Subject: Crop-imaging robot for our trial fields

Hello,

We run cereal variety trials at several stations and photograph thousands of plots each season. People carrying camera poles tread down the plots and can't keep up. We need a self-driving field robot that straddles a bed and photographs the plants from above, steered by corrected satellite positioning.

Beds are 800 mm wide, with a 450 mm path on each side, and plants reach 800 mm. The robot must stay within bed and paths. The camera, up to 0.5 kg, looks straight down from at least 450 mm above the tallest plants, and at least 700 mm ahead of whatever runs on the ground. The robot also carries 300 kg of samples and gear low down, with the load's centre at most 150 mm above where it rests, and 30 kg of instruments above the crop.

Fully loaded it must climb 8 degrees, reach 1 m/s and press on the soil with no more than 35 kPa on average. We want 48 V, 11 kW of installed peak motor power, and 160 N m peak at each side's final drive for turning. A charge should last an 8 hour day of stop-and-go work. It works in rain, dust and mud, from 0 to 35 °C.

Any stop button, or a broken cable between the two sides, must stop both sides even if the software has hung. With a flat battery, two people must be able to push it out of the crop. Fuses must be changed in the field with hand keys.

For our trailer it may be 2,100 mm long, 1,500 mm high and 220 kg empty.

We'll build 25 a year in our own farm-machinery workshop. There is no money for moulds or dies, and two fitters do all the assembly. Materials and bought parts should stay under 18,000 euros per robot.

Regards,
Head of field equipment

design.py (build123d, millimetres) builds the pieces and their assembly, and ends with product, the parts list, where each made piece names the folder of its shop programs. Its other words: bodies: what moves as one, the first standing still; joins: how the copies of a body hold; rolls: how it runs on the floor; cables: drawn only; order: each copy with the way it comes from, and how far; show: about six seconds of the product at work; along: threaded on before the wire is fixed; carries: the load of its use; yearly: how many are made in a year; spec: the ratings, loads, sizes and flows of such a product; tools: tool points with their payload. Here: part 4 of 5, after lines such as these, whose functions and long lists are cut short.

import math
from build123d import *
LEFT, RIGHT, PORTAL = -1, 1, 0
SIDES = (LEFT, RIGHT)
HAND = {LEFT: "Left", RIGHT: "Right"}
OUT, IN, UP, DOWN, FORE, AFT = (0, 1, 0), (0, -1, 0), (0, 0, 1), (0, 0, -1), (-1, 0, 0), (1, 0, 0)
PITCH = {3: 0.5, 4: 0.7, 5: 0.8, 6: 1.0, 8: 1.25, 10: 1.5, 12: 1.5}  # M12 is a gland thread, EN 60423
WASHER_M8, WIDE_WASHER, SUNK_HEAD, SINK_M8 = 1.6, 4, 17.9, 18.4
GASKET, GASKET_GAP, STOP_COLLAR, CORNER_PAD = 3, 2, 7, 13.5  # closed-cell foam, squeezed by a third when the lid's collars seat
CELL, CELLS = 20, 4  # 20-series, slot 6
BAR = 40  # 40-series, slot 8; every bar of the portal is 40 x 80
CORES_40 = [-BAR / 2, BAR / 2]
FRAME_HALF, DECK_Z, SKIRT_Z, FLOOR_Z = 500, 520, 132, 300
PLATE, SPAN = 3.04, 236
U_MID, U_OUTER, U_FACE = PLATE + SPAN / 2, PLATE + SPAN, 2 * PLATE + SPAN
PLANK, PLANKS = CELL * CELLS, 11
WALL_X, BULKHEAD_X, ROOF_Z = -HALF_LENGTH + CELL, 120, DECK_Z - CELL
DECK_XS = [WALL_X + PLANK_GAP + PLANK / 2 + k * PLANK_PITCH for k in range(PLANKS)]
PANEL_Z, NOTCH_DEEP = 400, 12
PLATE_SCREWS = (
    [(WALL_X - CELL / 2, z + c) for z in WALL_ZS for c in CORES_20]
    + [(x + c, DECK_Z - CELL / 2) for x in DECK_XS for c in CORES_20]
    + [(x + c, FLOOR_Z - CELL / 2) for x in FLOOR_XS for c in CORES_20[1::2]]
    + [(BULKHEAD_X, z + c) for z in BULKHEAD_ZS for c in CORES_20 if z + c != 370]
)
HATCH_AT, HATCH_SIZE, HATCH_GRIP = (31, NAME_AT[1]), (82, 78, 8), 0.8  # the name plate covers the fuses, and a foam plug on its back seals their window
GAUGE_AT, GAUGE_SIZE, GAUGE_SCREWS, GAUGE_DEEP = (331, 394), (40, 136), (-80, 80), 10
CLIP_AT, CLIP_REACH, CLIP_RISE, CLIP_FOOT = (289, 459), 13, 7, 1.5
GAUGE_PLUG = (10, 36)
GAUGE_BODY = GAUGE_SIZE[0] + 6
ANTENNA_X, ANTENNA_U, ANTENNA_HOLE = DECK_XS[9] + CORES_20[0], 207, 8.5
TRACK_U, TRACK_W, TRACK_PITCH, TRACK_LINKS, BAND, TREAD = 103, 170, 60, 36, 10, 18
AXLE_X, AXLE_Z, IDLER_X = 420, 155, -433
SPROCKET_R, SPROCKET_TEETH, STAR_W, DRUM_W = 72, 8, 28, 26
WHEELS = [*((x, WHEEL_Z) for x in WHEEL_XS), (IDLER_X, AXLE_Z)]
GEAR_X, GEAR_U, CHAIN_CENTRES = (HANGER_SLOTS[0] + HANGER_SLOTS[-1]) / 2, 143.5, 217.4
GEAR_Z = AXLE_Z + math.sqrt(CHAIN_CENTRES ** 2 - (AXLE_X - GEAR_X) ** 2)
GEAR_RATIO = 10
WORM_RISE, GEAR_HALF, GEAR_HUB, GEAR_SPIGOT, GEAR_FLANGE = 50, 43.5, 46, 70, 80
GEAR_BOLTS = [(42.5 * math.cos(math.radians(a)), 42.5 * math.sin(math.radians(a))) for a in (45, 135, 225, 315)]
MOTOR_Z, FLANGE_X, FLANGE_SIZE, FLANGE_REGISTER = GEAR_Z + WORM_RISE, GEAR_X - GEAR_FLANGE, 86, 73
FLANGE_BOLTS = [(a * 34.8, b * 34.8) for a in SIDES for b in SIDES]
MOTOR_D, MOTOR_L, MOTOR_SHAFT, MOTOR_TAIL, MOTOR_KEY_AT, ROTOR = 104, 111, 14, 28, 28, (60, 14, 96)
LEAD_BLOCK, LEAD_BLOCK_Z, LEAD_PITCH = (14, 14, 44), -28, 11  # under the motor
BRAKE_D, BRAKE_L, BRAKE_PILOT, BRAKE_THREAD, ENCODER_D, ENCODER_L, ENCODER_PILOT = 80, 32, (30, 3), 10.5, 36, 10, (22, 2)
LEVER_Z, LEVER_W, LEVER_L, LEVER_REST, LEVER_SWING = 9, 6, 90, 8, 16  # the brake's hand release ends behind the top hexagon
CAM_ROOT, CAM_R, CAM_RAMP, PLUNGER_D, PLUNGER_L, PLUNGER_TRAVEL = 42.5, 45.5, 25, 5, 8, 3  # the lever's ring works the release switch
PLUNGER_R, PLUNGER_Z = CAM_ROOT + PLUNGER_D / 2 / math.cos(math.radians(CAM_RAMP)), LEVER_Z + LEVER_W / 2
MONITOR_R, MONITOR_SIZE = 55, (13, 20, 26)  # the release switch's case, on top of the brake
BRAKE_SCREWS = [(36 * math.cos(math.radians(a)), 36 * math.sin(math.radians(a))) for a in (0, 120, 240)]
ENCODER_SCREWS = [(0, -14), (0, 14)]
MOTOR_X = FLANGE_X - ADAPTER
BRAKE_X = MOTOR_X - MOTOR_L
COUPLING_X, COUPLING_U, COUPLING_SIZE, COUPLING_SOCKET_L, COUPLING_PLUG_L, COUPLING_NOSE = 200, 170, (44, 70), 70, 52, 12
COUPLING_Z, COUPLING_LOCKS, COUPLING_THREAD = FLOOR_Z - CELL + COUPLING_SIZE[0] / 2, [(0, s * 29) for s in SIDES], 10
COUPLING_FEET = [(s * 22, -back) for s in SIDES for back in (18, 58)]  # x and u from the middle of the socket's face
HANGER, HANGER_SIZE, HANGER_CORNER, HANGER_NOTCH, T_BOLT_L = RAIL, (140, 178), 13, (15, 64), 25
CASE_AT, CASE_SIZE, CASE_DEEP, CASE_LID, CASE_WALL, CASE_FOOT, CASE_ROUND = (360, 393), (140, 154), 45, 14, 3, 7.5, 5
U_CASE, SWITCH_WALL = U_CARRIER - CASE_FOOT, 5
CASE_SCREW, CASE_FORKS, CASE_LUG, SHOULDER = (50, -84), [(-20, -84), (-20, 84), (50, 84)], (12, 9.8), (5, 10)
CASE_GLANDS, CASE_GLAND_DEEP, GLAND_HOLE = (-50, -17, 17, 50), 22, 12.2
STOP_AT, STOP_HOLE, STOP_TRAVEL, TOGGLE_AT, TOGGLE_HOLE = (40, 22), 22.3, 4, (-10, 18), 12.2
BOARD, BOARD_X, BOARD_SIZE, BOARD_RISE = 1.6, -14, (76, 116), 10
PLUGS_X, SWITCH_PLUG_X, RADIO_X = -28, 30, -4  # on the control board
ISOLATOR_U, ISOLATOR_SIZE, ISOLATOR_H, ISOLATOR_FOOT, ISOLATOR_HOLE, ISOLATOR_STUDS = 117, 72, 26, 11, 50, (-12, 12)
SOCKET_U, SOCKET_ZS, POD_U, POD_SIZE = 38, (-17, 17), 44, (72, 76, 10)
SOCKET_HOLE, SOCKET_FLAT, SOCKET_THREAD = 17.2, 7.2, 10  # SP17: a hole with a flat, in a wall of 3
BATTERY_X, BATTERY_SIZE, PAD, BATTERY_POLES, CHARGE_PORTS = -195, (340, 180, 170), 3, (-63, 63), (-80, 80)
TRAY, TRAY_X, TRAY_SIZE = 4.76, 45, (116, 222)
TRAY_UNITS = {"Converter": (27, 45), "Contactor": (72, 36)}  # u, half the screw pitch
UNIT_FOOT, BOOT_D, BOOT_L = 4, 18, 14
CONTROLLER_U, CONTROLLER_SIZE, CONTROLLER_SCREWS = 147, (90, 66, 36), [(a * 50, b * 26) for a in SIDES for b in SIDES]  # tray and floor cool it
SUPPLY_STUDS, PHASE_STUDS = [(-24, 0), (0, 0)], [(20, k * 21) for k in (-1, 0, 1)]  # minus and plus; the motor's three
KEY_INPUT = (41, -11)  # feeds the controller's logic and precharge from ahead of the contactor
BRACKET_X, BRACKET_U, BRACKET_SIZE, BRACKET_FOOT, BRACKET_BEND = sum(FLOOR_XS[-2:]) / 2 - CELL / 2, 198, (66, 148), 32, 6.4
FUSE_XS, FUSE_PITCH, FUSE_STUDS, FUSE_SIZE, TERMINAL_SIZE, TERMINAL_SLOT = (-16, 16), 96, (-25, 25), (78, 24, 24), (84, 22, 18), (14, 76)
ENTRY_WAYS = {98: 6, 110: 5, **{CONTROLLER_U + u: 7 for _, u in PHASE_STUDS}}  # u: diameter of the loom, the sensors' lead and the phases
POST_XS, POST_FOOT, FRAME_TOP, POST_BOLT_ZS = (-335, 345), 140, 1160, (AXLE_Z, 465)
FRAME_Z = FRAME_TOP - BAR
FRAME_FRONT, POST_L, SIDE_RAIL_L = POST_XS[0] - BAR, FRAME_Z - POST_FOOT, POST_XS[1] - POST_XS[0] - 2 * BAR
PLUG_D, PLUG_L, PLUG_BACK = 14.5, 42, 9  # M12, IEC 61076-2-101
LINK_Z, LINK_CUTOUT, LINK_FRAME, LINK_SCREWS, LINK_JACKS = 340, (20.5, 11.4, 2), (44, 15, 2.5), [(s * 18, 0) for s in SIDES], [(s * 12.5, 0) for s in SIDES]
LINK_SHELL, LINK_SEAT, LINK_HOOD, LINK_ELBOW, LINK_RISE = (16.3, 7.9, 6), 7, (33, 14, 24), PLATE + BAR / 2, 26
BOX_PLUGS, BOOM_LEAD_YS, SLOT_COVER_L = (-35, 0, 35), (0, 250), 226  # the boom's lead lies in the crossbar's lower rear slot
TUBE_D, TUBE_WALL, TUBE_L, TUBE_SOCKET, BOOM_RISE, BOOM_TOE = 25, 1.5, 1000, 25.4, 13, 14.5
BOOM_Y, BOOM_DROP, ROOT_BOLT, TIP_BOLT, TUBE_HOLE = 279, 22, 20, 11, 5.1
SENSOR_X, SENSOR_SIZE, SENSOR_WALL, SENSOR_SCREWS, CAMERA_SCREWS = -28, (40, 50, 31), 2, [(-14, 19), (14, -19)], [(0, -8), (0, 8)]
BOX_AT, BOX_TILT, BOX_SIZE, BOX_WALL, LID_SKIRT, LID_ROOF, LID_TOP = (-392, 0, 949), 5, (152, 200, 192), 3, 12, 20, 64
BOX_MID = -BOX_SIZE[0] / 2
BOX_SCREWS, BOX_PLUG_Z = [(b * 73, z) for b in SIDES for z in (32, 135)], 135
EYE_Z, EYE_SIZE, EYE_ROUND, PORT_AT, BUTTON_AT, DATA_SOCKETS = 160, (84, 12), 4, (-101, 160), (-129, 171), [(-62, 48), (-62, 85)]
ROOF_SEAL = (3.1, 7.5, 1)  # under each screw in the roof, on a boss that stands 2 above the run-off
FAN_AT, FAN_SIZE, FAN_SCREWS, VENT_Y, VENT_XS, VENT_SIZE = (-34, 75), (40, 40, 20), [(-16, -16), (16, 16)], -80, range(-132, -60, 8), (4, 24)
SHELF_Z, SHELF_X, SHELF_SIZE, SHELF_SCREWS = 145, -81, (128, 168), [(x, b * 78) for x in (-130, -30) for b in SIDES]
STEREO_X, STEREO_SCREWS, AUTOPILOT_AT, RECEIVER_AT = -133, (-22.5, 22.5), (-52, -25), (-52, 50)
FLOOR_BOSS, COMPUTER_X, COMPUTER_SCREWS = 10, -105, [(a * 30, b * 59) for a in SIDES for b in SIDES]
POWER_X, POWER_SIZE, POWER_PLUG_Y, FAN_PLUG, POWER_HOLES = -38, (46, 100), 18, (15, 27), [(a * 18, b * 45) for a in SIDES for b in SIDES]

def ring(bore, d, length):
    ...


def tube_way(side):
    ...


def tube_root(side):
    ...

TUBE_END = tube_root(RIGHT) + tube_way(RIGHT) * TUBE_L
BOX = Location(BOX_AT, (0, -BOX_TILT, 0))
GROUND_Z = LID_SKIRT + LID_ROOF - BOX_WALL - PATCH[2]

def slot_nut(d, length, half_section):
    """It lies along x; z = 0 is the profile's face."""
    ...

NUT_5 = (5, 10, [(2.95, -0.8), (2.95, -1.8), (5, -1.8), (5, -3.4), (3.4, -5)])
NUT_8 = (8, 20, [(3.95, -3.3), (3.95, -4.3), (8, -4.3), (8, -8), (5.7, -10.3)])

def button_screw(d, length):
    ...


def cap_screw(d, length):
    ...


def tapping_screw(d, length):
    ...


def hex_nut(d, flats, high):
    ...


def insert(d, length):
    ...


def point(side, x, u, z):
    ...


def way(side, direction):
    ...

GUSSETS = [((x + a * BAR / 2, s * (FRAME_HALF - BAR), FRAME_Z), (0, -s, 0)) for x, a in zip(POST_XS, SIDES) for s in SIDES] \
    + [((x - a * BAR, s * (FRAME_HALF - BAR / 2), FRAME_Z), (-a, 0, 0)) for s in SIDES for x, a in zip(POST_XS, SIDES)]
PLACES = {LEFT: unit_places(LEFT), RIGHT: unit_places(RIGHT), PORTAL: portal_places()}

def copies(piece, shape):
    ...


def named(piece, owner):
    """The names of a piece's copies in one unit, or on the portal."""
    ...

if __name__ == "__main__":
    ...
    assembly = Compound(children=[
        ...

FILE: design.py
        *copies("Keeper nut", hex_nut(5, 8, 6.2)),  # Keeper nut
        *copies("Tray screw", button_screw(5, 10)),  # Tray screw
        *copies("Foot screw", cap_screw(4, 8)),  # Foot screw
        *copies("Fuse screw", cap_screw(4, 8)),  # Fuse screw
        *copies("Bracket screw", cap_screw(4, 10)),  # Bracket screw
        *copies("Entry screw", cap_screw(5, 20)),  # Entry screw
        *copies("Drive socket screw", button_screw(5, 10)),  # Drive socket screw
        *copies("Drive plug screw", cap_screw(4, 60)),  # Drive plug screw
        *copies("Unit socket screw", button_screw(3, 6)),  # Unit socket screw
        *copies("Link plug screw", cap_screw(3, 30)),  # Link plug screw
        *copies("Slot nut M5", slot_nut(*NUT_5)),  # Slot nut M5
        *copies("Slot nut M8", slot_nut(*NUT_8)),  # Slot nut M8
        *copies("Post bolt", button_screw(8, 60)),  # Post bolt
        *copies("Corner screw", button_screw(8, 16)),  # Corner screw
        *copies("Core screw", button_screw(8, 20)),  # Core screw
        *copies("Boom washer", ring(8.4, 16, WASHER_M8)),  # Boom washer
        *copies("Boom bolt", button_screw(8, 22)),  # Boom bolt
        *copies("Root bolt", button_screw(5, 45)),  # Root bolt
        *copies("Root nut", hex_nut(5, 8, 6.2)),  # Root nut
        *copies("Pinch bolt", button_screw(5, 30)),  # Pinch bolt
        *copies("Pinch nut", hex_nut(5, 8, 6.2)),  # Pinch nut
        *copies("Tip screw", tapping_screw(4.8, 45)),  # Tip screw
        *copies("Sensor screw", tapping_screw(2.9, 13)),  # Sensor screw
        *copies("Camera screw", cap_screw(3, 10)),  # Camera screw
        *copies("Box insert", insert(5, 8)),  # Box insert
        *copies("Box screw", button_screw(5, 16)),  # Box screw
        *copies("Fan screw", button_screw(3, 8)),  # Fan screw
        *copies("Sealing washer", ring(*ROOF_SEAL)),  # Sealing washer
        *copies("Ground plane screw", button_screw(3, 20)),  # Ground plane screw
        *copies("Stereo camera screw", button_screw(3, 8)),  # Stereo camera screw
    ])


# ---------------------------------------------------------------- the product

def made(name, material, finish, folder=None):
    return {name: {"folder": folder or name.lower().replace(" ", "_"), "material": material, "finish": finish}}


def bought(name, what, material, finish, grams, threads=()):
    return {name: {"bought": what, "material": material, "finish": finish, "grams": grams, **({"threads": list(threads)} if threads else {})}}


def thread(d, points, z0, z1, pitch=None, male=False):
    return [{"male": male, "d": d, "pitch": pitch or PITCH[d], "from": [x, y, z0], "to": [x, y, z1]} for x, y in points]


SHEET, EXTRUDED, MACHINED, NYLON = "aluminium 5052-H32", "aluminium 6063-T6", "aluminium 6061-T6", "PA12"
STAINLESS, STEEL, STRONG_STEEL = "stainless steel 304", "mild steel S235", "structural steel S355"
WHITE, BLACK, GREY, ANODISED, BLACK_PLASTIC = "#e4e7ec paint", "#18181a paint", "#a9abae paint", "#1e1e23 anodised", "#1a1a1c plastic"
GEARBOX = "worm gearbox NMRV 050, 10:1, 86 mm flange, synthetic oil"
BRAKE = "sealed spring-applied brake 12 V 20 W, size 4 N m set to 2.3 N m, with latching hand release and its switch, two closed contacts 6 A"
MOTOR = "closed finned brushless motor, flange 108, two shaft ends, 48 V, 80 rpm/V, 1.7 kW in still air, 5.5 kW peak, class F, IP65, with winding thermistor"
STOP, ISOLATOR = "emergency stop switch 22 mm, two closed contacts, 6 A, IP65", "rotary battery isolator switch 60 V 300 A, IP66, with terminal boots"
MIDDLE, A2 = [(0, 0)], {"material": STAINLESS, "finish": "stainless steel"}
SP17, M12_PLUG = thread(17, MIDDLE, 0, -SOCKET_THREAD, 1, True), thread(12, MIDDLE, 4.5, 13, 1)
M12_SOCKET = thread(12, MIDDLE, 0, -PLUG_BACK, male=True) + thread(12, MIDDLE, 2.5, 13, 1, True)
# Every screw without a lock nut is set with medium thread locker, but for those in plastics and those of the name plate and the plugs.
# The wheel bearings are sealed on both sides (2RS). The axle bearings have one seal (RS), toward the track, and are open to the housing's grease room.
STANDARD = {
    "ISO7380 M3x5": ("Name plate screw",), "ISO7380 M3x6": ("Unit socket screw",), "ISO7380 M3x8": ("Gauge screw", "Stereo camera screw", "Fan screw"),
    "ISO7380 M3x20": ("Ground plane screw",), "ISO7380 M4x14": ("Control box screw",), "ISO7380 M6x16": ("Adapter screw",),
    "ISO7380 M5x8": ("Panel screw", "Shield screw", "Guard screw"), "ISO7380 M5x10": ("Tray screw", "Backing screw", "Drive socket screw"),
    "ISO7380 M5x12": ("Plate screw", "Clip screw"), "ISO7380 M5x16": ("Box screw",),
    "ISO7380 M5x30": ("Pinch bolt",), "ISO7380 M5x45": ("Root bolt",), "ISO7380 M8x16": ("Housing screw", "Gearbox bolt", "Corner screw"), "ISO7380 M8x20": ("Core screw",),
    "ISO7380 M8x22": ("Boom bolt",), "ISO7380 M8x60": ("Post bolt",), "ISO10642 M8x60": ("Riser screw",),
    "ISO4762 M3x10": ("Camera screw",), "ISO4762 M3x16": ("Encoder screw",), "ISO4762 M4x8": ("Foot screw", "Fuse screw"), "ISO4762 M4x16": ("Lid screw",),
    "ISO4762 M3x30": ("Link plug screw",), "ISO4762 M4x10": ("Bracket screw",), "ISO4762 M4x60": ("Drive plug screw",),
    "ISO4762 M4x20": ("Isolator screw",), "ISO4762 M4x40": ("Brake screw",), "ISO4762 M5x20": ("Entry screw",), "ISO4762 M5x30": ("Rim screw",),
    "ISO4762 M6x16": ("Motor screw",), "ISO4762 M10x16": ("Rail bolt",), "ISO4017 M8x20": ("Axle bolt", "Tension bolt"), "ISO4017 M8x60": ("Jack screw",),
    "ISO4035 M5": ("Rod nut",), "ISO4035 M8": ("Jack nut", "Antenna nut"), "ISO10511 M4": ("Isolator nut",),
    "ISO7040 M5": ("Clip nut", "Root nut", "Pinch nut", "Hanger nut", "Keeper nut"),
    "ISO7089 M8": ("Boom washer",), "ISO4026 M6x8": ("Set screw",), "ROD M5x195": ("Tie rod",),
    "TAPPING 2.9x9.5": ("Board screw", "Pod screw"), "TAPPING 2.9x13": ("Sensor screw",), "TAPPING 4.8x45": ("Tip screw",),
    "INSERT M4x6": ("Lid insert",), "INSERT M5x8": ("Box insert",),
    "BEARING 6204": ("Wheel bearing inner", "Wheel bearing outer"), "BEARING 6005": ("Axle bearing inner", "Axle bearing outer"),
    "GLAND M12": ("Small gland",),
}
PIECES = {
    **made("Inner plate", SHEET, WHITE), **made("Outer plate", SHEET, WHITE), **made("Name plate", SHEET, "#dce4f2 paint"), **made("Hatch seal", "foam", "black rubber"),
    **made("Profile", EXTRUDED, ANODISED), **made("Antenna profile", EXTRUDED, ANODISED), **made("Rear profile", EXTRUDED, ANODISED),
    **made("Mud shield", SHEET, ANODISED), **made("Rail", STRONG_STEEL, BLACK),
    **made("Rim half", MACHINED, "aluminium"), **made("Idler rim half", MACHINED, ANODISED, "rim_half"), **made("Wheel axle", "alloy steel 42CrMo4", "blackened steel"),
    **made("Axle spacer", STEEL, "blackened steel"), **made("Bearing spacer", MACHINED, "aluminium"), **made("Centring ring", MACHINED, "aluminium"),
    **made("Tension block", STEEL, "zinc steel"), **made("Tension plate", STRONG_STEEL, "zinc steel"), **made("Bearing housing", MACHINED, "#1f5c52 paint"),
    **made("Drive axle", "steel C45", "zinc steel"), **made("Track sprocket", MACHINED, ANODISED), **made("Chain wheel", "steel C45", "zinc steel"),
    **made("Pinion", "steel C45", "blackened steel"), **made("Output shaft", "steel C45", "zinc steel"),
    **made("Left chain guard", SHEET, WHITE), **made("Right chain guard", SHEET, WHITE),
    **made("Hanger", STRONG_STEEL, BLACK), **made("Chain shim", SHEET, ANODISED), **made("Riser", MACHINED, ANODISED), **made("Carrier plate", SHEET, ANODISED),
    **made("Motor adapter", MACHINED, "aluminium"), **made("Foot bar", STRONG_STEEL, "zinc steel"), **made("Fuse bracket", SHEET, "aluminium"),
    **made("Left control box", NYLON, GREY), **made("Right control box", NYLON, GREY), **made("Control lid", NYLON, GREY),
    **made("Control gasket", "foam", "black rubber"), **made("Control board", "FR4", "green plastic"),
    **made("Switch panel", STAINLESS, "stainless steel"), **made("Socket pod", NYLON, BLACK_PLASTIC), **made("Gland plate", SHEET, "aluminium"),
    **made("Battery pad", "rubber EPDM", "black rubber"), **made("Battery keeper", STRONG_STEEL, "zinc steel"), **made("Tray", SHEET, "aluminium"),
    **made("Post", EXTRUDED, ANODISED), **made("Front post", EXTRUDED, ANODISED), **made("Crossbar", EXTRUDED, ANODISED), **made("Side rail", EXTRUDED, ANODISED),
    **made("Clamp plate", STAINLESS, BLACK), **made("Post spacer", STAINLESS, BLACK, "clamp_plate"), **made("Backing plate", STRONG_STEEL, "zinc steel"),
    **made("Left boom bracket", NYLON, BLACK_PLASTIC), **made("Right boom bracket", NYLON, BLACK_PLASTIC), **made("Boom tube", MACHINED, ANODISED),
    **made("Boom tip", NYLON, BLACK_PLASTIC), **made("Sensor housing", NYLON, WHITE), **made("Box mount", NYLON, BLACK_PLASTIC),
    **made("Equipment box", NYLON, WHITE), **made("Equipment lid", NYLON, WHITE), **made("Equipment gasket", "foam", "white rubber"),
    **made("Window tape", "foam", "black rubber"),
    **made("Shelf", SHEET, "aluminium"), **made("Ground plane", SHEET, "aluminium"), **made("Power board", "FR4", "green plastic"),
    **{name: {"bought": what, **(A2 if what.startswith(("ISO", "TAPPING", "ROD")) else {})} for what, names in STANDARD.items() for name in names},
    **bought("Track", "rubber track 170 x 60 x 36 with two rows of drive lugs", "rubber", "#232325 rubber", 7900),
    **bought("Tyre", "solid rubber tyre 150 x 50 for a split rim", "rubber", "black rubber", 640),
    **bought("Idler tyre", "solid rubber tyre 110 x 50 for a split rim", "rubber", "black rubber", 190),
    **bought("Rear trim", "self-gripping edge trim clip, EPDM, 317 long", "rubber EPDM", "black rubber", 16),
    **bought("Front trim", "self-gripping edge trim clip, EPDM, 97 long", "rubber EPDM", "black rubber", 5),
    **bought("Deck seal", "round cord of closed-cell EPDM sponge, 9 across, 236 long", "foam", "black rubber", 7),
    **bought("Slot cover", "cover strip for slot 8, 226 long", "rubber EPDM", "black rubber", 4),
    **bought("Chain", "roller chain 08B-1, 58 links with connecting link", "steel", "#55565a paint", 510),
    **bought("Gearbox", GEARBOX, "aluminium", "#b4b9b8 paint", 2200, [
        *({"male": False, "d": 8, "pitch": PITCH[8], "from": [x, s * GEAR_HALF, z], "to": [x, s * (GEAR_HALF - 13), z]} for x, z in GEAR_BOLTS for s in SIDES),
        *({"male": False, "d": 6, "pitch": PITCH[6], "from": [-GEAR_FLANGE, y, WORM_RISE + z], "to": [12 - GEAR_FLANGE, y, WORM_RISE + z]} for y, z in FLANGE_BOLTS)]),
    **bought("Worm", GEARBOX, "steel", "steel", 420), **bought("Worm wheel", GEARBOX, "bronze", "bronze", 900),
    **bought("Motor stator", MOTOR, "aluminium", ANODISED, 3300, thread(4, BRAKE_SCREWS, -MOTOR_L, BRAKE_THREAD - MOTOR_L)), **bought("Motor rotor", MOTOR, "steel", "steel", 1300),
    **bought("Brake", BRAKE, "steel", BLACK, 880, thread(3, ENCODER_SCREWS, BRAKE_L, BRAKE_L - 8)), **bought("Brake disc", BRAKE, "steel", "steel", 70),
    **bought("Brake lever", BRAKE, "steel", BLACK, 85), **bought("Switch plunger", BRAKE, "steel", "steel", 2),
    **bought("Encoder magnet", "encoder magnet in a cap for a 10 mm shaft", "brass", "brass", 5),
    **bought("Encoder", "magnetic encoder 5 V with Hall commutation outputs, potted", "plastic", BLACK_PLASTIC, 25),
    **bought("Controller", "brushless motor controller 75 V 150 A with CAN, fused key input with 100 ohm precharge, thermistor input and terminal boots, potted", "aluminium", ANODISED, 480),
    **bought("Drive socket", "hybrid socket, 3 poles 100 A and 16 poles 5 A, keyed, IP67", "plastic", BLACK_PLASTIC, 220, [
        *thread(4, COUPLING_LOCKS, 0, -COUPLING_THREAD),
        *({"male": False, "d": 5, "pitch": PITCH[5], "from": [-COUPLING_SIZE[0] / 2, y, z], "to": [COUPLING_THREAD - COUPLING_SIZE[0] / 2, y, z]} for y, z in COUPLING_FEET)]),
    **bought("Drive plug", "hybrid plug, 3 poles 100 A and 16 poles 5 A, keyed, IP67", "plastic", BLACK_PLASTIC, 190),
    **bought("Cable entry", "split cable entry frame with five slit grommets and gasket, IP66", "PA6", BLACK_PLASTIC, 70),
    **bought("Key", "parallel key DIN 6885 A 8x7x50", "steel", "steel", 21), **bought("Long key", "parallel key DIN 6885 A 8x7x80", "steel", "steel", 34),
    **bought("Pinion key", "parallel key DIN 6885 A 8x7x40", "steel", "steel", 17),
    **bought("Shoulder screw", "shoulder screw 5 x 10, M4", "stainless steel", "stainless steel", 4, thread(4, MIDDLE, 0, -4.5, male=True)),
    **bought("Motor key", "parallel key DIN 6885 A 5x5x20", "steel", "steel", 4),
    "Circlip": {"bought": "circlip DIN 471 25x1.2", "material": "spring steel", "finish": "blackened steel", "grams": 2, "flexible": True},
    **bought("Axle washer", "heavy washer DIN 6340 M8", "stainless steel", "stainless steel", 11),
    **bought("Grease nipple", "elbow grease nipple DIN 71412 C M6", "steel", "zinc steel", 10, thread(6, MIDDLE, 0, -5.5, male=True)),
    **bought("Nipple cap", "dust cap for a grease nipple", "rubber", "#f0681e rubber", 1),
    **bought("Battery", "LiFePO4 battery pack 51.2 V 40 Ah, 120 A peak, sealed, with protection board (BMS), thermistor, fused charging port and pole boots",
             "stainless steel", "stainless steel", 18000),
    **bought("Fuse holder", "covered fuse holder with bolt-down fuse 58 V 100 A and terminal boots", "plastic", "#8c1d18 plastic", 90),
    **bought("Contactor", "sealed contactor 48 V 150 A, coil 12 V 6 W, with terminal boots", "plastic", BLACK_PLASTIC, 430),
    **bought("Converter", "DC converter 48 V to 12 V 10 A with fused input, potted", "aluminium", "aluminium", 280),
    **bought("Terminal block", "covered terminal block, 12 ways, with rear terminals and blade fuses 5 A", "plastic", BLACK_PLASTIC, 55),
    **bought("Isolator", ISOLATOR, "plastic", BLACK_PLASTIC, 230), **bought("Isolator knob", ISOLATOR, "plastic", "#e0283c plastic", 35),
    **bought("Stop switch", STOP, "plastic", BLACK_PLASTIC, 45, thread(22, MIDDLE, 0, -14, 1, True)), **bought("Stop mushroom", STOP, "plastic", "#e8364e plastic", 15),
    **bought("Toggle", "sealed changeover toggle switch 12 mm, 15 A", "steel", "chrome", 28, thread(12, MIDDLE, -SWITCH_WALL, 6, 0.75, True)),  # its lever is drawn fixed
    **bought("Gauge", "LED battery gauge 12 V, 10 bars, sealed", "plastic", BLACK_PLASTIC, 85, thread(3, [(0, y) for y in GAUGE_SCREWS], 0, -7)),
    **bought("Antenna", "puck antenna 2.4 GHz, M8 stud", "plastic", "#2a2b33 plastic", 25, thread(8, MIDDLE, -CELL + 4, -CELL - 7, male=True)),
    # The charger's plug has two poles and the 12 V plug five, so neither enters the other's socket
    **bought("Charge socket", "panel socket SP17, 2 poles, 10 A, with sealing cap", "plastic", "#1e78d2 plastic", 14, SP17),
    **bought("Power socket", "panel socket SP17, 5 poles, 5 A, with sealing cap", "plastic", "#1e78d2 plastic", 14, SP17),
    **bought("Link socket", "panel socket M12, 8 poles, A-coded, 2 A a pole, IP67", "brass", "chrome", 14, M12_SOCKET),
    **bought("Unit socket", "panel socket D-sub, 9 poles, 5 A a pole, IP67", "brass", "chrome", 14, thread(3, LINK_JACKS, LINK_SEAT, 0.4)),
    **bought("Link plug", "angled plug D-sub, 9 poles, moulded on its lead, IP67", "plastic", BLACK_PLASTIC, 20),
    **bought("Post plug", "oval blanking plug 17 x 70", "rubber EPDM", "black rubber", 4),
    **bought("Sealing washer", "bonded sealing washer M3, stainless steel with EPDM lip", "stainless steel", "stainless steel", 0.3),
    **bought("Box plug", "straight plug M12, 8 poles, A-coded, IP67, wired after threading", "plastic", BLACK_PLASTIC, 16, M12_PLUG),
    **bought("Camera socket", "panel socket M12, 5 poles, B-coded, IP67", "brass", "chrome", 14, M12_SOCKET),
    **bought("Camera plug", "straight plug M12, 5 poles, B-coded, IP67, wired after threading", "plastic", BLACK_PLASTIC, 16, M12_PLUG),
    **bought("Gauge plug", "in-line plug and socket M8, 3 poles, IP67", "plastic", BLACK_PLASTIC, 8),
    **bought("Fan", "fan 40 x 40 x 20, 12 V 1 W, 15 m3/h, IP55, with filter mat", "plastic", BLACK_PLASTIC, 30, thread(3, FAN_SCREWS, 0, FAN_SIZE[2])),
    **bought("Data socket", "panel socket SP17, 7 poles, with sealing cap", "plastic", BLACK_PLASTIC, 14, SP17),
    **bought("Service port", "sealed Ethernet panel socket with flap", "plastic", BLACK_PLASTIC, 22, thread(22, MIDDLE, 0, -14, 1, True)),
    **bought("Power button", "sealed push button 12 mm, 2 A", "plastic", BLACK_PLASTIC, 7, thread(12, MIDDLE, 0, -14, 0.75, True)),  # its plunger is drawn fixed
    **bought("Nut M22", "panel nut M22 x 1", "plastic", BLACK_PLASTIC, 2, thread(22, MIDDLE, 0, 5, 1)),
    **bought("Nut M17", "panel nut M17 x 1", "plastic", BLACK_PLASTIC, 1, thread(17, MIDDLE, 0, 4, 1)),
    **bought("Nut M12", "panel nut M12 x 0.75", "stainless steel", "stainless steel", 2, thread(12, MIDDLE, 0, 3, 0.75)),
    **bought("Gland nut", "gland lock nut M12 x 1.5", "brass", "chrome", 2, thread(12, MIDDLE, 0, 3)),
    **bought("Cable clip", "nylon P-clip 10", "PA6", BLACK_PLASTIC, 1), **bought("Grommet", "cable grommet 12 x 8", "rubber EPDM", "black rubber", 1),
    **bought("Slot nut M5", "T-slot nut M5, slot 6", "steel", "zinc steel", 2, thread(5, MIDDLE, -0.8, -5)),
    **bought("T-bolt", "hammer-head T-bolt M5 x 25, slot 6", "steel", "zinc steel", 4, thread(5, MIDDLE, 0, T_BOLT_L + NUT_5[2][2][1], male=True)),
    **bought("Slot nut M8", "T-slot nut M8, slot 8", "steel", "zinc steel", 12, thread(8, MIDDLE, -3.3, -10.3)),
    **bought("Corner bracket", "die-cast corner bracket 40 x 80 x 80, slot 8", "aluminium", "#c4c7ca paint", 135),
    **bought("End cap", "profile end cap 40 x 80", "PA6", BLACK_PLASTIC, 11),
    **bought("Computer", "fanless embedded computer 12 V 15 W", "aluminium", ANODISED, 420),
    **bought("Autopilot", "autopilot with inertial unit, 5 V 3 W, CAN", "plastic", "#e07818 plastic", 75),
    **bought("Receiver", "RTK satellite receiver module 5 V 1 W", "plastic", BLACK_PLASTIC, 25),
    **bought("Satellite antenna", "dual-band GNSS patch antenna", "plastic", BLACK_PLASTIC, 60),
    **bought("Stereo camera", "USB stereo camera 90 x 25 x 25, 2 W", "aluminium", BLACK, 72, thread(3, [(0, y) for y in STEREO_SCREWS], 0, 7)),
    **bought("Boom camera", "sealed USB multispectral camera module with M12 lens, IP67, 1 W", "aluminium", BLACK, 24, thread(3, CAMERA_SCREWS, 0, -7)),
    **bought("Camera window", "glass window 96 x 22 x 2", "glass", "clear", 11),
}


def mechanism(side):
    """Bodies, joints and joins of one unit. Every wheel's axis is such that a positive turn drives forward."""
    n, hand = lambda piece: named(piece, side), HAND[side].lower()
    rims, tyres = n("Rim half") + n("Idler rim half"), n("Tyre") + n("Idler tyre")
    wheels = [f"{hand} {name}" for name in ("front wheel", "middle wheel", "rear wheel", "idler")]
    track, output, motor, stop, isolator, release, monitor = (
        f"{hand} {name}" for name in ("track", "gearbox output", "motor", "stop", "isolator", "brake release", "release switch"))
    bodies = {
        track: n("Drive axle") + n("Track sprocket") + n("Chain wheel") + n("Axle bearing inner") + n("Key") + n("Set screw")[:3],
        output: n("Output shaft") + n("Worm wheel") + n("Pinion") + n("Circlip") + n("Long key") + n("Pinion key") + n("Set screw")[3:],
        motor: n("Motor rotor") + n("Motor key") + n("Worm") + n("Brake disc") + n("Encoder magnet"),
        **{name: [*rims[2 * k:2 * k + 2], tyres[k], n("Centring ring")[k], *n("Wheel bearing outer")[2 * k:2 * k + 2], *n("Rim screw")[4 * k:4 * k + 4]]
           for k, name in enumerate(wheels)},
        stop: n("Stop mushroom"), isolator: n("Isolator knob"), release: n("Brake lever"), monitor: n("Switch plunger"),
    }
    joint = lambda name, at, axis, kind="hinge", **more: {"name": name, "type": kind, "on": "frame", "moves": name, "at": point(side, *at), "axis": axis, **more}
    joints = [
        joint(track, (AXLE_X, TRACK_U, AXLE_Z), IN), joint(output, (GEAR_X, GEAR_U, GEAR_Z), IN), joint(motor, (MOTOR_X, GEAR_U, MOTOR_Z), AFT),
        # The idler's axle also slides, 23 back to slacken the track and 8 forward to tighten it; it is drawn clamped
        *(joint(name, (x, TRACK_U, z), IN) for name, (x, z) in zip(wheels, WHEELS)),
        joint(stop, STOP_BUTTON, FORE, "slide", range=[0, STOP_TRAVEL], holds_by=n("Stop mushroom") + n("Stop switch")),
        joint(isolator, (WALL_X, ISOLATOR_U, PANEL_Z), FORE, range=[0, 90], holds_by=n("Isolator knob") + n("Isolator")),
        joint(release, (BRAKE_X - LEVER_Z, GEAR_U, MOTOR_Z), (side, 0, 0), range=[0, LEVER_SWING], holds_by=n("Brake lever") + n("Brake")),
        joint(monitor, (BRAKE_X - PLUNGER_Z, GEAR_U, MOTOR_Z + PLUNGER_R), UP, "slide", range=[0, PLUNGER_TRAVEL]),
    ]
    # Chain and track run round their wheels; each is drawn as one piece that stands still
    couples = [
        {"follows": output, "drive": track, "between": n("Pinion") + n("Chain wheel"), "belt": n("Chain")[0]},
        {"follows": motor, "drive": output, "ratio": GEAR_RATIO, "between": n("Worm") + n("Worm wheel"), "unit": True},
        *({"follows": name, "drive": track, "between": [wheel, sprocket], "belt": n("Track")[0]} for name, wheel, sprocket in zip(wheels, tyres, 2 * n("Track sprocket"))),
    ]
    # 5.5 N m at the motor (46 A; 11 N m at the controller's limit of 92 A) x 10 x 30 / 17, at 83% efficiency; 2870 rpm give 1.3 m/s.
    # The worm doesn't lock itself: the brake holds 40 N m at the track, where the fully laden robot asks 34 on 10 degrees. With both hand releases lifted it can be pushed.
    # At the rated torque and full speed the motor loses 110 W, the worm 230 and the brake 20. The motor's fins shed 1.3 W/K, gearbox, plates and brake 2.2, and the risers
    # lead 2.5 to the deck: 60 K over the air, and the winding 25 more. From 120 C in the winding the controller takes the current back, to none at 140.
    drive = {"joint": track, "by": n("Motor stator") + n("Motor rotor"), "rated": 80, "peak": 160, "speed": 975, "brake": True}
    joins = [
        *([a, b, "press"] for a, b in zip(n("Wheel bearing outer"), rims)),
        *([tyres[k // 2], rim, "press"] for k, rim in enumerate(rims)),
        *([a, *n("Drive axle"), "press"] for a in n("Axle bearing inner")),
        *([a, *n(f"{HAND[side]} control box"), "press"] for a in n("Lid insert")),  # knurled and melted in
        *([*n(trim), *n("Outer plate"), "clamp"] for trim in ("Rear trim", "Front trim")),
        [*n("Encoder magnet"), *n("Motor rotor"), "glue"], [*n("Battery pad"), *n("Battery"), "glue"],
        [*n("Hatch seal"), *n("Name plate"), "glue"], [*n("Post plug"), *n("Front post"), "press"],
        *([cord, profile, "glue"] for cord, profile in zip(n("Deck seal"), n("Profile")[1:2] + n("Profile")[11:])),
        [*n("Gauge plug"), *n("Cable clip"), "clamp"], *([cap, nipple, "snap"] for cap, nipple in zip(n("Nipple cap"), n("Grease nipple"))),
    ]
    follower = {"joint": monitor, "between": n("Switch plunger") + n("Brake lever"), "toward": -1}
    return {"bodies": bodies, "joints": joints, "couples": couples, "followers": [follower], "drives": [drive], "joins": joins}


def portal_joins():
    n = lambda piece: named(piece, PORTAL)
    taped = (("Autopilot", "Shelf"), ("Receiver", "Shelf"), ("Satellite antenna", "Ground plane"))
    return [*([cap, n("Crossbar")[k % 2], "press"] for k, cap in enumerate(n("End cap"))),
            *([a, n("Crossbar")[0], "snap"] for a in n("Grommet") + n("Slot cover")),
            *([tube, *n(f"{HAND[side]} boom bracket"), "clamp"] for side, tube in zip(SIDES, n("Boom tube"))),
            *([tube, *n("Boom tip"), "glue"] for tube in n("Boom tube")),
            *([a, *n("Equipment box"), "press"] for a in n("Lid insert") + n("Box insert")),  # knurled and melted in
            *([*n(a), *n(b), "glue"] for a, b in taped),  # on double-sided foam tape
            *([*n("Window tape"), *n(piece), "glue"] for piece in ("Equipment box", "Camera window"))]


def put(names, direction=None, travel=60):
    names = [names] if isinstance(names, str) else list(names)
    return {"put": names, **({"from": [round(v, 6) for v in Vector(direction).normalized()], "travel": travel} if direction else {})}


def group(name, *steps):
    return {"group": name, "steps": list(steps)}


def axis_of(piece, owner, k=0):
    return tuple(Plane(PLACES[owner][piece][k]).z_dir)

def unit_order(side):
    """The fuses are changed behind the name plate. For a repair the chain guard and the outer plate come off and the gauge is unplugged; with the chain parted and the drive plug drawn,
    the drive then slides out sideways, and so do battery and tray.

    The track is laid round axle and wheels while these are still loose, and the rails go on after it. To change it, the outer rail and the idler come off.
    """
    n, hand = lambda piece: named(piece, side), HAND[side].lower()
    out, inward = way(side, OUT), way(side, IN)
    along = lambda piece, k=0: axis_of(piece, side, k)
    rims, tyres, profiles, nuts = n("Rim half") + n("Idler rim half"), n("Tyre") + n("Idler tyre"), n("Profile"), n("Slot nut M5")
    bearing = lambda kind, k: [n(f"{kind} bearing inner")[k], n(f"{kind} bearing outer")[k]]
    inner_screws, outer_screws = n("Plate screw")[:len(PLATE_SCREWS)], n("Plate screw")[len(PLATE_SCREWS):]
    deck_screws = [[s for s, (x, z) in zip(inner_screws, PLATE_SCREWS) if z > ROOF_Z and abs(x - middle) < PLANK / 2] for middle in DECK_XS[:9]]
    # The deck is laid from the front: a cord is stuck into the open slot, and the next profile pushed up against it. The last has no cord, and slides in.
    deck = [step for cord, plank, screws in zip(n("Deck seal"), profiles[11:], deck_screws)
            for step in (put(cord, AFT, 20), {"put": [plank], "path": [(CELL, 0, 0), (0, 0, 60)]}, put(screws, inward))]
    wheels = [group(
        f"{hand} wheel {k + 1}", put(rims[2 * k]), put(bearing("Wheel", 2 * k), out), put(tyres[k], inward), put(n("Centring ring")[k], inward), put(n("Bearing spacer")[k], inward),
        put(rims[2 * k + 1], inward), put(bearing("Wheel", 2 * k + 1), inward), put(n("Wheel axle")[k], out, 150), put(n("Rim screw")[4 * k:4 * k + 2], out),
        put(n("Rim screw")[4 * k + 2:4 * k + 4], inward), put(n("Axle spacer")[k], inward, 100)) for k in range(4)]
    rails = [group(
        f"{hand} rail {k + 1}", put(n("Bearing housing")[k]), put(n("Grease nipple")[k], along("Grease nipple", k)), put(n("Nipple cap")[k], without), put(n("Rail")[k], without),
        put(n("Housing screw")[2 * k:2 * k + 2], within), put(n("Tension block")[k], within), put(n("Tension plate")[k], without), put(n("Tension bolt")[k], without),
        put(n("Jack nut")[k], AFT, 20), put(n("Jack screw")[k], AFT, 70)) for k, (within, without) in enumerate(((out, inward), (inward, out)))]
    axle = group(
        f"{hand} axle", put(n("Drive axle")), put(n("Key"), AFT), *(put(hub, out, 190) for hub in n("Track sprocket") + n("Chain wheel")), put(n("Set screw")[:3], AFT),
        put(bearing("Axle", 0), inward), put(bearing("Axle", 1), out))
    running_gear = group(
        f"{hand} running gear", axle, put(f"@{hand} axle"), *(step for wheel in wheels for step in (wheel, put("@" + wheel["group"], out))),
        {"put": n("Track"), "in_place": "wound"}, rails[0], put(f"@{hand} rail 1", inward), put(n("Axle washer")[:4], inward), put(n("Axle bolt")[:4], inward),
        rails[1], put(f"@{hand} rail 2", out), put(n("Axle washer")[4:], out), put(n("Axle bolt")[4:], out))
    gear_motor = group(
        f"{hand} gear motor", put(n("Gearbox") + n("Worm") + n("Worm wheel")),
        put(n("Motor adapter"), FORE), put(n("Adapter screw"), FORE), group(f"{hand} motor", put(n("Motor stator") + n("Motor rotor")), put(n("Motor key"), UP)),
        put(f"@{hand} motor", FORE), put(n("Motor screw"), FORE, 130), put(n("Brake") + n("Brake disc") + n("Brake lever") + n("Switch plunger"), FORE), put(n("Brake screw"), FORE),
        put(n("Encoder magnet"), FORE), put(n("Encoder"), FORE), put(n("Encoder screw"), FORE),
        *(put(bar, direction) for bar, direction in zip(n("Foot bar"), (inward, out))), put(n("Riser"), UP), put(n("Hanger"), UP), put(n("Riser screw"), UP, 70),
        put(n("Carrier plate"), inward), put(n("Gearbox bolt"), inward))
    output = group(
        f"{hand} output", put(n("Output shaft")), put(n("Long key") + n("Pinion key"), along("Long key")), put(n("Pinion"), out), put(n("Set screw")[3], along("Set screw", 3)))
    control_box = group(
        f"{hand} control box", put(n(f"{HAND[side]} control box")), put(n("Lid insert"), inward), put(n("Small gland"), FORE), put(n("Gland nut"), AFT, 20),
        put(n("Stop switch") + n("Stop mushroom"), AFT), put(n("Nut M22"), FORE, 42), put(n("Toggle"), FORE, 32), put(n("Nut M12"), AFT),
        put(n("Control board"), inward, 100), put(n("Board screw"), inward, 100), put(n("Control gasket"), inward), put(n("Control lid"), inward), put(n("Lid screw"), inward))
    drive = group(
        f"{hand} drive", put(n("Antenna profile")), put(n("Rear profile"), AFT), put(n("Antenna"), UP), put(n("Antenna nut"), DOWN),
        put(n("T-bolt"), out, 180), *(put(shim, AFT, 150) for shim in n("Chain shim")), gear_motor, put(f"@{hand} gear motor", DOWN), put(n("Hanger nut"), DOWN, 200),
        output, put(f"@{hand} output", out, 110), {"put": n("Circlip"), "in_place": "opened"}, put(n("Shoulder screw"), inward),
        control_box, {"put": [f"@{hand} control box"], "path": [(CASE_LUG[0], 0, 0), way(side, (0, -15, 0)), (0, 0, -10), (170, 0, 0)]}, put(n("Control box screw"), inward, 100))
    front_wall = group(
        f"{hand} front wall", put(n("Switch panel")), put(n("Isolator") + n("Isolator knob"), FORE), put(n("Isolator screw"), FORE), put(n("Isolator nut"), AFT),
        group(f"{hand} pod", put(n("Socket pod")), put(n("Power socket") + n("Charge socket"), FORE), put(n("Nut M17"), AFT)), put(f"@{hand} pod", FORE), put(n("Pod screw"), AFT),
        put(profiles[:2], FORE), put(nuts[:4], out, 240), put(n("Panel screw"), AFT))
    bulkhead = group(
        f"{hand} bulkhead", put(n("Gland plate")), put(n("Cable entry"), FORE), put(n("Entry screw"), FORE), put(profiles[2:4], AFT), put(nuts[4:8], out, 240), put(n("Tray screw")[:4], FORE))
    shield = group(f"{hand} shield", put(n("Mud shield")), put(n("Drive socket"), UP), put(n("Drive socket screw"), DOWN))
    tray = group(
        f"{hand} tray", put(n("Tray")), put([c for name in (*TRAY_UNITS, "Controller") for c in n(name)], UP), put(n("Foot screw"), UP, 100),
        put(n("Fuse bracket"), UP), put(n("Bracket screw"), UP, 160), put(n("Fuse holder") + n("Terminal block"), out), put(n("Fuse screw"), out))
    outer_plate = group(
        f"{hand} outer plate", put(n("Outer plate")), group(f"{hand} hatch", put(n("Name plate")), put(n("Hatch seal"), inward)), put(f"@{hand} hatch", out),
        put(n("Name plate screw"), out), put(n("Gauge"), inward), put(n("Gauge screw"), out),
        put(n("Cable clip"), inward), put(n("Gauge plug"), DOWN), put(n("Clip screw"), out), put(n("Clip nut"), inward),
        put(n("Rear trim"), (2, 0, -1)), put(n("Front trim"), (-2, 0, -1)))
    return group(
        f"{hand} unit", put(n("Inner plate")), put(n("Unit socket"), inward), put(n("Unit socket screw"), inward), put(n("Backing plate"), out), put(n("Backing screw"), inward),
        *(put(p, out) for p in profiles[4:11]), put(nuts[8:-2], out, 240), shield, put(f"@{hand} shield", DOWN), put(n("Shield screw"), DOWN),
        front_wall, put(f"@{hand} front wall", out, 240), bulkhead, put(f"@{hand} bulkhead", out, 240), drive, put(f"@{hand} drive", out, 240),
        put([s for s in inner_screws if not any(s in screws for screws in deck_screws)], inward), put(n("Drive plug"), out), put(n("Drive plug screw"), out, 80),
        running_gear, put(f"@{hand} running gear", out, 240), put(n("Rail bolt")[:4], inward),
        {"put": n("Chain"), "in_place": "wound"}, tray, put(f"@{hand} tray", out, 240), put(n("Tray screw")[4:], UP, 230),
        put(n("Rod nut"), UP, 230), put(n("Tie rod"), UP, 230), group(f"{hand} battery", put(n("Battery")), put(n("Battery pad"), DOWN)), put(f"@{hand} battery", UP, 230),
        put(n("Battery keeper"), UP), put(n("Keeper nut"), UP), *deck, put(profiles[-1], out, 240), put(deck_screws[-1], inward),
        put(nuts[-2:], out), outer_plate, put(f"@{hand} outer plate", out), put(outer_screws, out), put(n("Rail bolt")[4:], out),
        {"put": n(f"{HAND[side]} chain guard"), "path": [way(side, (2, 3, 0)), (180, 0, 0)]},  # held 3 outward until it has passed the grease nipple
        put(n("Guard screw")[:2], AFT), put(n("Guard screw")[2], out))


def portal_order():
    """The link leads are drawn through the crossbar and the front posts before these are screwed together. Their plugs hang out of the posts' windows until the units are bolted on."""
    n = lambda piece: named(piece, PORTAL)
    along = lambda piece, k=0: axis_of(piece, PORTAL, k)
    nuts, screws, cores = n("Slot nut M8"), n("Corner screw"), n("Core screw")
    posts = [post for side in SIDES for piece in ("Front post", "Post") for post in named(piece, side)]
    up, rear, right = (tuple(v) for v in (Plane(BOX).z_dir, Plane(BOX).x_dir, Plane(BOX).y_dir))
    down, ahead, left = (tuple(-Vector(v)) for v in (up, rear, right))
    back = [tuple(-tube_way(side)) for side in SIDES]
    portal = group(
        "portal", put(n("Crossbar")[0]), put(n("Grommet"), DOWN), put(n("Side rail"), AFT), put(nuts[8:16], AFT, SIDE_RAIL_L + 20), put(n("Crossbar")[1], AFT),
        put(nuts[:8] + nuts[32:], OUT, 2 * FRAME_HALF + 20), put(cores[:2] + cores[4:6], IN), put(cores[2:4] + cores[6:], OUT),
        put(n("End cap")[:2], IN), put(n("End cap")[2:], OUT), put(posts, DOWN),  # drawn up by turning the core screws from above
        put(nuts[16:32], DOWN, POST_L + 20),
        *(step for k, (_, inward) in enumerate(GUSSETS) for step in (
            put(n("Corner bracket")[k], tuple(Vector(inward) + Vector(DOWN))), put(screws[2 * k:2 * k + 2], DOWN, 30), put(screws[16 + 2 * k:18 + 2 * k], inward, 30))))
    boom = group(
        "boom", put(n("Boom tip")), put(n("Boom camera"), DOWN), put(n("Camera screw"), UP), put(n("Sensor housing"), DOWN), put(n("Sensor screw"), UP),
        *(step for k, side in enumerate(SIDES) for step in (
            put(n("Boom tube")[k], back[k]), put(n("Tip screw")[k], along("Tip screw", k)), put(n(f"{HAND[side]} boom bracket"), back[k]),
            *(put(n(piece)[k], along(piece, k)) for piece in ("Root bolt", "Root nut", "Pinch bolt", "Pinch nut")))))
    box = group(
        "box", put(n("Equipment box")), put(n("Lid insert"), up), put(n("Box insert") + n("Link socket") + n("Camera socket"), rear), put(n("Gland nut"), ahead, 20),
        put(n("Window tape"), rear, 20), put(n("Camera window"), rear, 20), put(n("Fan"), Vector(up) * 3 + Vector(left), 220), put(n("Fan screw"), down),
        put(n("Service port") + n("Power button"), left), put(n("Nut M22") + n("Nut M12"), right, 30), put(n("Data socket"), right), put(n("Nut M17"), left, 30),
        put(n("Computer") + n("Power board"), up, 200), put(n("Board screw")[:8], up, 200),
        group("shelf", put(n("Shelf")), put(n("Stereo camera") + n("Autopilot") + n("Receiver"), up), put(n("Stereo camera screw"), down)),
        put("@shelf", up), put(n("Board screw")[8:], up), put(n("Equipment gasket"), up),
        group("lid", put(n("Ground plane")), put(n("Satellite antenna"), up), put(n("Equipment lid"), up), put(n("Sealing washer"), up), put(n("Ground plane screw"), up)),
        put("@lid", up), put(n("Lid screw"), up))
    return [
        portal, put("@portal"),
        *(step for side in SIDES for step in (
            put(named("Post spacer", side), way(side, OUT)), unit_order(side), put(f"@{HAND[side].lower()} unit", way(side, OUT)),
            put(named("Clamp plate", side), way(side, IN)), put(named("Post bolt", side), way(side, IN), 70),
            *(put(named(piece, side), way(side, IN)) for piece in ("Link plug", "Link plug screw", "Post plug")))),
        boom, put("@boom", (-1, 0, -1)), put(n("Box mount"), FORE),
        *(step for ks, direction in (((0, 1, 4, 5), FORE), ((2, 3), DOWN)) for piece in ("Boom washer", "Boom bolt") for step in [put([n(piece)[k] for k in ks], direction)]),
        box, put("@box", ahead), put(n("Box screw"), rear), put(n("Box plug") + n("Camera plug"), rear), put(n("Slot cover"), DOWN),
    ]


def cable(d, colour, corners):
    """Straight runs between the corners, each taken round at three diameters."""
    points = [Vector(c) for c in corners]
    ways = [(b - a).normalized() for a, b in zip(points, points[1:])]
    through = [(points[0], ways[0])]
    for corner, before, after in zip(points[1:-1], ways, ways[1:]):
        back = 3.05 * d * math.tan(math.radians(before.get_angle(after)) / 2)
        through += [(corner - before * back, before), (corner + after * back, after)]
    through.append((points[-1], ways[-1]))
    return {"d": d, "finish": f"{colour} rubber", "through": [["frame", [round(v, 2) for v in p], [round(v, 4) for v in w]] for p, w in through]}


def in_box(x, y, z):
    return tuple((BOX * Pos(x, y, z)).position)


def unit_cables(side):
    def lead(d, colour, *corners, then=()):
        return cable(d, colour, [*(point(side, *c) for c in corners), *then])

    def slack(k, top):
        """From the control board through a gland, round a service loop beside the inner plate, and up."""
        level, x = levels[k], risers[k]
        return [(plugs_x, case_u, level), (249, case_u, level), (249, 19, level), (160, 19, level), (160, 50, level), (x, 50, level), (x, 50, top)]

    def terminal(way_z):
        return terminal_x, BRACKET_U - TRAY, way_z

    def through_bulkhead(u, socket_u):
        """From the cable entry down behind the bulkhead, and into the drive socket."""
        return [(138, u, z), (138, socket_u, COUPLING_Z), (coupling_front, socket_u, COUPLING_Z)]

    def from_motor(x, plug_u):
        return [(x, GEAR_U, block_z), (x, GEAR_U, COUPLING_Z), (x, plug_u, COUPLING_Z), (coupling_rear, plug_u, COUPLING_Z)]

    tray, z, over, boot_r = FLOOR_Z + TRAY, PANEL_Z, ROOF_Z - 11, BOOT_D / 2
    converter_u, contactor_u = (u for u, _ in TRAY_UNITS.values())
    minus_u, plus_u = (U_MID + u for u in BATTERY_POLES)
    pole_x, stud_x, converter_z, contactor_z = BATTERY_X + BATTERY_SIZE[0] / 2 + BOOT_L / 2, WALL_X + 28, tray + 60, tray + 86 + BOOT_L / 2
    (fuse_x, terminal_x), fuse_u, (fuse_low, fuse_high) = (BRACKET_X + x for x in FUSE_XS), BRACKET_U + FUSE_SIZE[2] + BOOT_L / 2, (HATCH_AT[1] + s for s in FUSE_STUDS)
    (minus_x, plus_x), phase_x, controller_z = (TRAY_X + x for x, _ in SUPPLY_STUDS), TRAY_X + PHASE_STUDS[0][0], tray + CONTROLLER_SIZE[2]
    key_x, key_u, key_z = TRAY_X + KEY_INPUT[0], CONTROLLER_U + KEY_INPUT[1], controller_z + BOOT_L
    loom_u, sensors_u, *phase_us = ENTRY_WAYS
    coupling_front, coupling_rear = (COUPLING_X + s * COUPLING_SIZE[1] / 2 for s in SIDES)
    block_x, block_z, encoder_x = MOTOR_X + LEAD_BLOCK_Z, MOTOR_Z - MOTOR_D / 2 + 1 - LEAD_BLOCK[0], BRAKE_X - BRAKE_L - ENCODER_L / 2
    case_u, board_u = U_CASE - CASE_GLAND_DEEP, U_CASE - BOARD_RISE - BOARD
    plugs_x, switch_x, radio_x = (CASE_AT[0] + BOARD_X + x for x in (PLUGS_X, SWITCH_PLUG_X, RADIO_X))
    risers = brake_x, _, gauge_x, antenna_x = [228 - side * g / 5 for g in CASE_GLANDS]
    levels = _, loom_z, _, antenna_z = [CASE_AT[1] + side * g for g in CASE_GLANDS]
    socket_x = WALL_X - POD_SIZE[2] + SOCKET_THREAD + 6
    clip_x, clip_u, monitor_x, monitor_z = CLIP_AT[0] - CLIP_REACH, U_OUTER - CLIP_RISE, BRAKE_X - 24, MOTOR_Z + MONITOR_R
    post_y, bar_z, duct = side * (FRAME_HALF - BAR / 2), FRAME_Z + BAR / 2, side * BOX_PLUGS[2]
    phases = ("yellow", "blue", "green")
    return [
        lead(8, "red", (pole_x, plus_u + boot_r, z), (pole_x, fuse_u, z), (fuse_x - 7.5, fuse_u, fuse_low + 5)),
        lead(8, "red", (fuse_x, fuse_u, fuse_high + boot_r), (fuse_x, fuse_u, over), (stud_x, ISOLATOR_U + 12, over), (stud_x, ISOLATOR_U + 12, z + boot_r)),
        lead(8, "red", (stud_x, ISOLATOR_U - 12, z + boot_r), (stud_x, ISOLATOR_U - 12, over), (TRAY_X, contactor_u - 12, over), (TRAY_X, contactor_u - 12, contactor_z + BOOT_L / 2)),
        lead(8, "red", (plus_x, contactor_u + 12 + boot_r, contactor_z), (plus_x, CONTROLLER_U, contactor_z), (plus_x, CONTROLLER_U, controller_z + BOOT_L)),
        lead(8, "black", (minus_x, CONTROLLER_U, controller_z + BOOT_L), (minus_x, CONTROLLER_U, z), (pole_x, 110, z), (pole_x, minus_u + boot_r, z)),
        *(lead(7, colour, (phase_x, u, controller_z + BOOT_L), (phase_x, u, z), *through_bulkhead(u, 130 + 15 * k)) for k, (u, colour) in enumerate(zip(phase_us, phases))),
        lead(5, "grey", (80, 118, controller_z), (72, sensors_u, z), *through_bulkhead(sensors_u, 117)),
        lead(6, "black", terminal(z), (terminal_x, loom_u, z), *through_bulkhead(loom_u, 106)),
        *(lead(7, colour, *from_motor(block_x + (k - 0.5) * LEAD_PITCH, 188 + k * LEAD_PITCH)) for k, colour in enumerate(phases)),
        lead(3, "grey", *from_motor(block_x - 1.5 * LEAD_PITCH, 177)),
        lead(4, "grey", (encoder_x, GEAR_U + ENCODER_D / 2, MOTOR_Z), (encoder_x, 200, MOTOR_Z), (encoder_x, 200, COUPLING_Z), (coupling_front, 200, COUPLING_Z)),
        lead(6, "black", (plugs_x, case_u, loom_z), (249, case_u, loom_z), (249, 9, loom_z), (170, 9, loom_z), (170, 9, 322), (COUPLING_X, 196, 346),
             (COUPLING_X, 196, COUPLING_Z + COUPLING_SIZE[0] / 2 - 1)),
        lead(5, "black", *slack(0, over - 3), (brake_x, 85, over - 3), (monitor_x, 85, monitor_z), (monitor_x, GEAR_U - MONITOR_SIZE[1] / 2, monitor_z)),
        lead(3, "grey", *slack(2, over + 7), (gauge_x, 212, over + 7), (gauge_x, 212, 420), (gauge_x, clip_u, 420), (gauge_x, clip_u, over + 2),
             (clip_x, clip_u, over + 2), (clip_x, clip_u, CLIP_AT[1] + GAUGE_PLUG[1] / 2)),
        lead(3, "grey", (clip_x, clip_u, CLIP_AT[1] - GAUGE_PLUG[1] / 2), (clip_x, clip_u, GAUGE_AT[1]), (GAUGE_AT[0] - GAUGE_BODY / 2, clip_u, GAUGE_AT[1])),
        lead(3, "black", (radio_x, board_u - 3, antenna_z), (radio_x, case_u - 4, antenna_z), *slack(3, over + 2), (antenna_x, 190, over + 2),
             (ANTENNA_X, ANTENNA_U, over - 8), (ANTENNA_X, ANTENNA_U, ROOF_Z - 7)),
        lead(3, "red", (CASE_AT[0] + 30, STOP_BUTTON[1], STOP_BUTTON[2]), (switch_x, STOP_BUTTON[1], STOP_BUTTON[2]), (switch_x, case_u, CASE_AT[1] + 3), (switch_x, board_u, CASE_AT[1] + 3)),
        lead(3, "grey", (CASE_AT[0] + 45, case_u, CASE_AT[1] + TOGGLE_AT[0]), (switch_x, case_u, CASE_AT[1] - 3), (switch_x, board_u, CASE_AT[1] - 3)),
        lead(3, "red", (TRAY_X, contactor_u - 12 - boot_r, contactor_z), (TRAY_X, converter_u, contactor_z), (TRAY_X, converter_u, converter_z)),
        lead(3, "red", (TRAY_X + boot_r, contactor_u - 12, contactor_z), (key_x, contactor_u - 12, contactor_z), (key_x, contactor_u - 12, key_z), (key_x, key_u, key_z),
             (key_x, key_u, controller_z)),
        lead(3, "black", (pole_x + BOOT_L / 2, minus_u, z), (12, minus_u, z), (12, converter_u, z), (12, converter_u, converter_z)),
        lead(4, "yellow", (72, converter_u, converter_z), (72, converter_u, z + 26), (terminal_x, 110, z + 26), terminal(z + 26)),
        lead(4, "blue", (terminal_x, contactor_u + 25, z - 37), terminal(z - 37)),
        lead(4, "grey", (28, 172, controller_z), (28, 172, z - 26), (terminal_x, 172, z - 26), terminal(z - 26)),
        lead(5, "red", (socket_x, SOCKET_U, z + SOCKET_ZS[1]), (BATTERY_X - BATTERY_SIZE[0] / 2 - 6, U_MID + CHARGE_PORTS[0], z + SOCKET_ZS[1])),
        lead(4, "black", (socket_x, SOCKET_U, z + SOCKET_ZS[0]), (WALL_X + 32, SOCKET_U, z + SOCKET_ZS[0]), (WALL_X + 55, 20, z + SOCKET_ZS[0]), (-3, 20, z + SOCKET_ZS[0]),
             (-3, 108, z + SOCKET_ZS[0]), (terminal_x, 108, z + SOCKET_ZS[0]), terminal(z + SOCKET_ZS[0])),
        lead(5, "black", terminal(z + 14), (terminal_x, 10, z + 14), (-20, 10, z + 14), (-200, 10, LINK_Z), (POST_XS[0] + 45, 20, LINK_Z), (POST_XS[0], 27, LINK_Z),
             (POST_XS[0], PLUG_BACK, LINK_Z)),
        # It has 150 of slack in the crossbar's hollow, so that the plug draws out of the post's window; it is drawn straight
        lead(5, "black", (POST_XS[0], -LINK_ELBOW, LINK_Z + LINK_RISE),
             then=[(POST_XS[0], post_y, bar_z), (POST_XS[0], duct, bar_z), in_box(BOX_DUCT_X, duct, BOX_PLUG_Z), in_box(PLUG_L, duct, BOX_PLUG_Z)]),
        lead(5, "black", then=[in_box(-PLUG_BACK, duct, BOX_PLUG_Z), in_box(POWER_X, duct, BOX_PLUG_Z), in_box(POWER_X, duct, FLOOR_BOSS + BOARD)]),
    ]


def portal_cables():
    lead = lambda d, colour, *corners: cable(d, colour, [in_box(*c) for c in corners])
    shelf, board, top = SHELF_Z + PLATE, FLOOR_BOSS + BOARD, FLOOR_BOSS + 44
    up_tube = lambda s, rise: tuple(tube_root(RIGHT) + tube_way(RIGHT) * s + Vector(0, 0, rise))
    slot_x, slot_z, sensor_z, (near, far) = POST_XS[0] + CORES_40[1], FRAME_Z + 9, TUBE_END.Z + 4, BOOM_LEAD_YS
    return [
        lead(3, "black", (COMPUTER_X, 0, top), (COMPUTER_X, 0, BOX_PLUG_Z), (-PLUG_BACK, 0, BOX_PLUG_Z)),
        lead(2, "red", (POWER_X + FAN_PLUG[0], FAN_PLUG[1], board), (POWER_X + FAN_PLUG[0], FAN_PLUG[1], 38), (FAN_AT[0] + 16, FAN_AT[1] - 16, 38),
             (FAN_AT[0] + 16, FAN_AT[1] - 16, BOX_WALL + FAN_SIZE[2])),
        cable(3, "black", [in_box(PLUG_L, near, BOX_PLUG_Z), in_box(BOX_DUCT_X + CORES_40[1], near, BOX_PLUG_Z), (slot_x, near, slot_z), (slot_x, far, slot_z),
                           (slot_x, far, up_tube(-62, 0)[2]), up_tube(-62, 0), up_tube(-4, 0), up_tube(ROOT_BOLT, 6.5), up_tube(TUBE_L - TIP_BOLT - 6, 6.5),
                           (TUBE_END.X - 2, TUBE_END.Y, sensor_z), (TUBE_END.X + SENSOR_X, TUBE_END.Y, sensor_z), (TUBE_END.X + SENSOR_X, 12, sensor_z)]),
        lead(4, "red", (POWER_X, 0, board), (POWER_X, 0, 38), (COMPUTER_X + 38, 0, 38)),
        lead(3, "grey", (POWER_X, -POWER_PLUG_Y, board), (POWER_X, -POWER_PLUG_Y, 100), (-90, -55, 100), (-90, -55, shelf + 12), (AUTOPILOT_AT[0] - 22, -55, shelf + 12)),
        lead(3, "black", (COMPUTER_X + 15, -20, top), (COMPUTER_X + 15, -20, shelf + 12), (AUTOPILOT_AT[0] - 22, -20, shelf + 12)),
        lead(4, "black", (COMPUTER_X, 30, top), (COMPUTER_X, 30, shelf + 12), (STEREO_X + 12.5, 30, shelf + 12)),
        lead(3, "grey", (AUTOPILOT_AT[0] - 10, 0, shelf + 31), (AUTOPILOT_AT[0] - 10, 0, shelf + 41), (RECEIVER_AT[0] - 10, RECEIVER_AT[1] + 8, shelf + 41),
             (RECEIVER_AT[0] - 10, RECEIVER_AT[1] + 8, shelf + 14)),
        lead(3, "black", (*RECEIVER_AT, shelf + 14), (*RECEIVER_AT, shelf + 45), (BOX_MID, 0, shelf + 45), (BOX_MID, 0, BOX_SIZE[2] + GASKET_GAP + GROUND_Z)),
        lead(3, "black", (COMPUTER_X + 12, RECEIVER_AT[1], top), (COMPUTER_X + 12, RECEIVER_AT[1], shelf + 7), (RECEIVER_AT[0] - 22, RECEIVER_AT[1], shelf + 7)),
        lead(4, "blue", (PORT_AT[0], -86, PORT_AT[1]), (PORT_AT[0], -50, PORT_AT[1]), (PORT_AT[0], -50, top)),
        lead(2, "grey", (BUTTON_AT[0], -86, BUTTON_AT[1]), (BUTTON_AT[0], -62, BUTTON_AT[1]), (-109, -62, BUTTON_AT[1]), (-109, -40, 110), (-109, -40, top)),
        lead(3, "grey", (DATA_SOCKETS[0][0], 84, DATA_SOCKETS[0][1]), (DATA_SOCKETS[0][0], 60, DATA_SOCKETS[0][1]), (POWER_X, POWER_PLUG_Y, DATA_SOCKETS[0][1]), (POWER_X, POWER_PLUG_Y, board)),
        lead(3, "grey", (DATA_SOCKETS[1][0], 84, DATA_SOCKETS[1][1]), (DATA_SOCKETS[1][0], 40, DATA_SOCKETS[1][1]), (-85, 40, DATA_SOCKETS[1][1]), (-85, 40, top)),
    ]


STOP_BUTTON = (CASE_AT[0] + CASE_SIZE[0] / 2, U_CASE - STOP_AT[1], CASE_AT[1] + STOP_AT[0])
BOX_DUCT_X = (POST_XS[0] - in_box(0, 0, BOX_PLUG_Z)[0]) / math.cos(math.radians(BOX_TILT))  # under the crossbar's hollow, in the box's axes
UNITS = [mechanism(side) for side in SIDES]
DEGREES_A_MM = 360 / (SPROCKET_TEETH * TRACK_PITCH)


def drive_to(distance, seconds):
    return {"move": {"roll": distance, "left track": distance * DEGREES_A_MM, "right track": distance * DEGREES_A_MM}, "seconds": seconds}


product = {
    "name": "Field phenotyping robot",
    "yearly": 25,
    "pieces": PIECES,
    "bodies": {"frame": named("Crossbar", PORTAL), **{name: body for unit in UNITS for name, body in unit["bodies"].items()}},
    "joins": [*(join for unit in UNITS for join in unit["joins"]), *portal_joins()],
    **{key: [item for unit in UNITS for item in unit[key]] for key in ("joints", "couples", "followers", "drives")},
    "rolls": {"along": FORE, "wheels": []},  # it rolls on its two tracks, and steers by their difference in speed; no wheel touches the ground
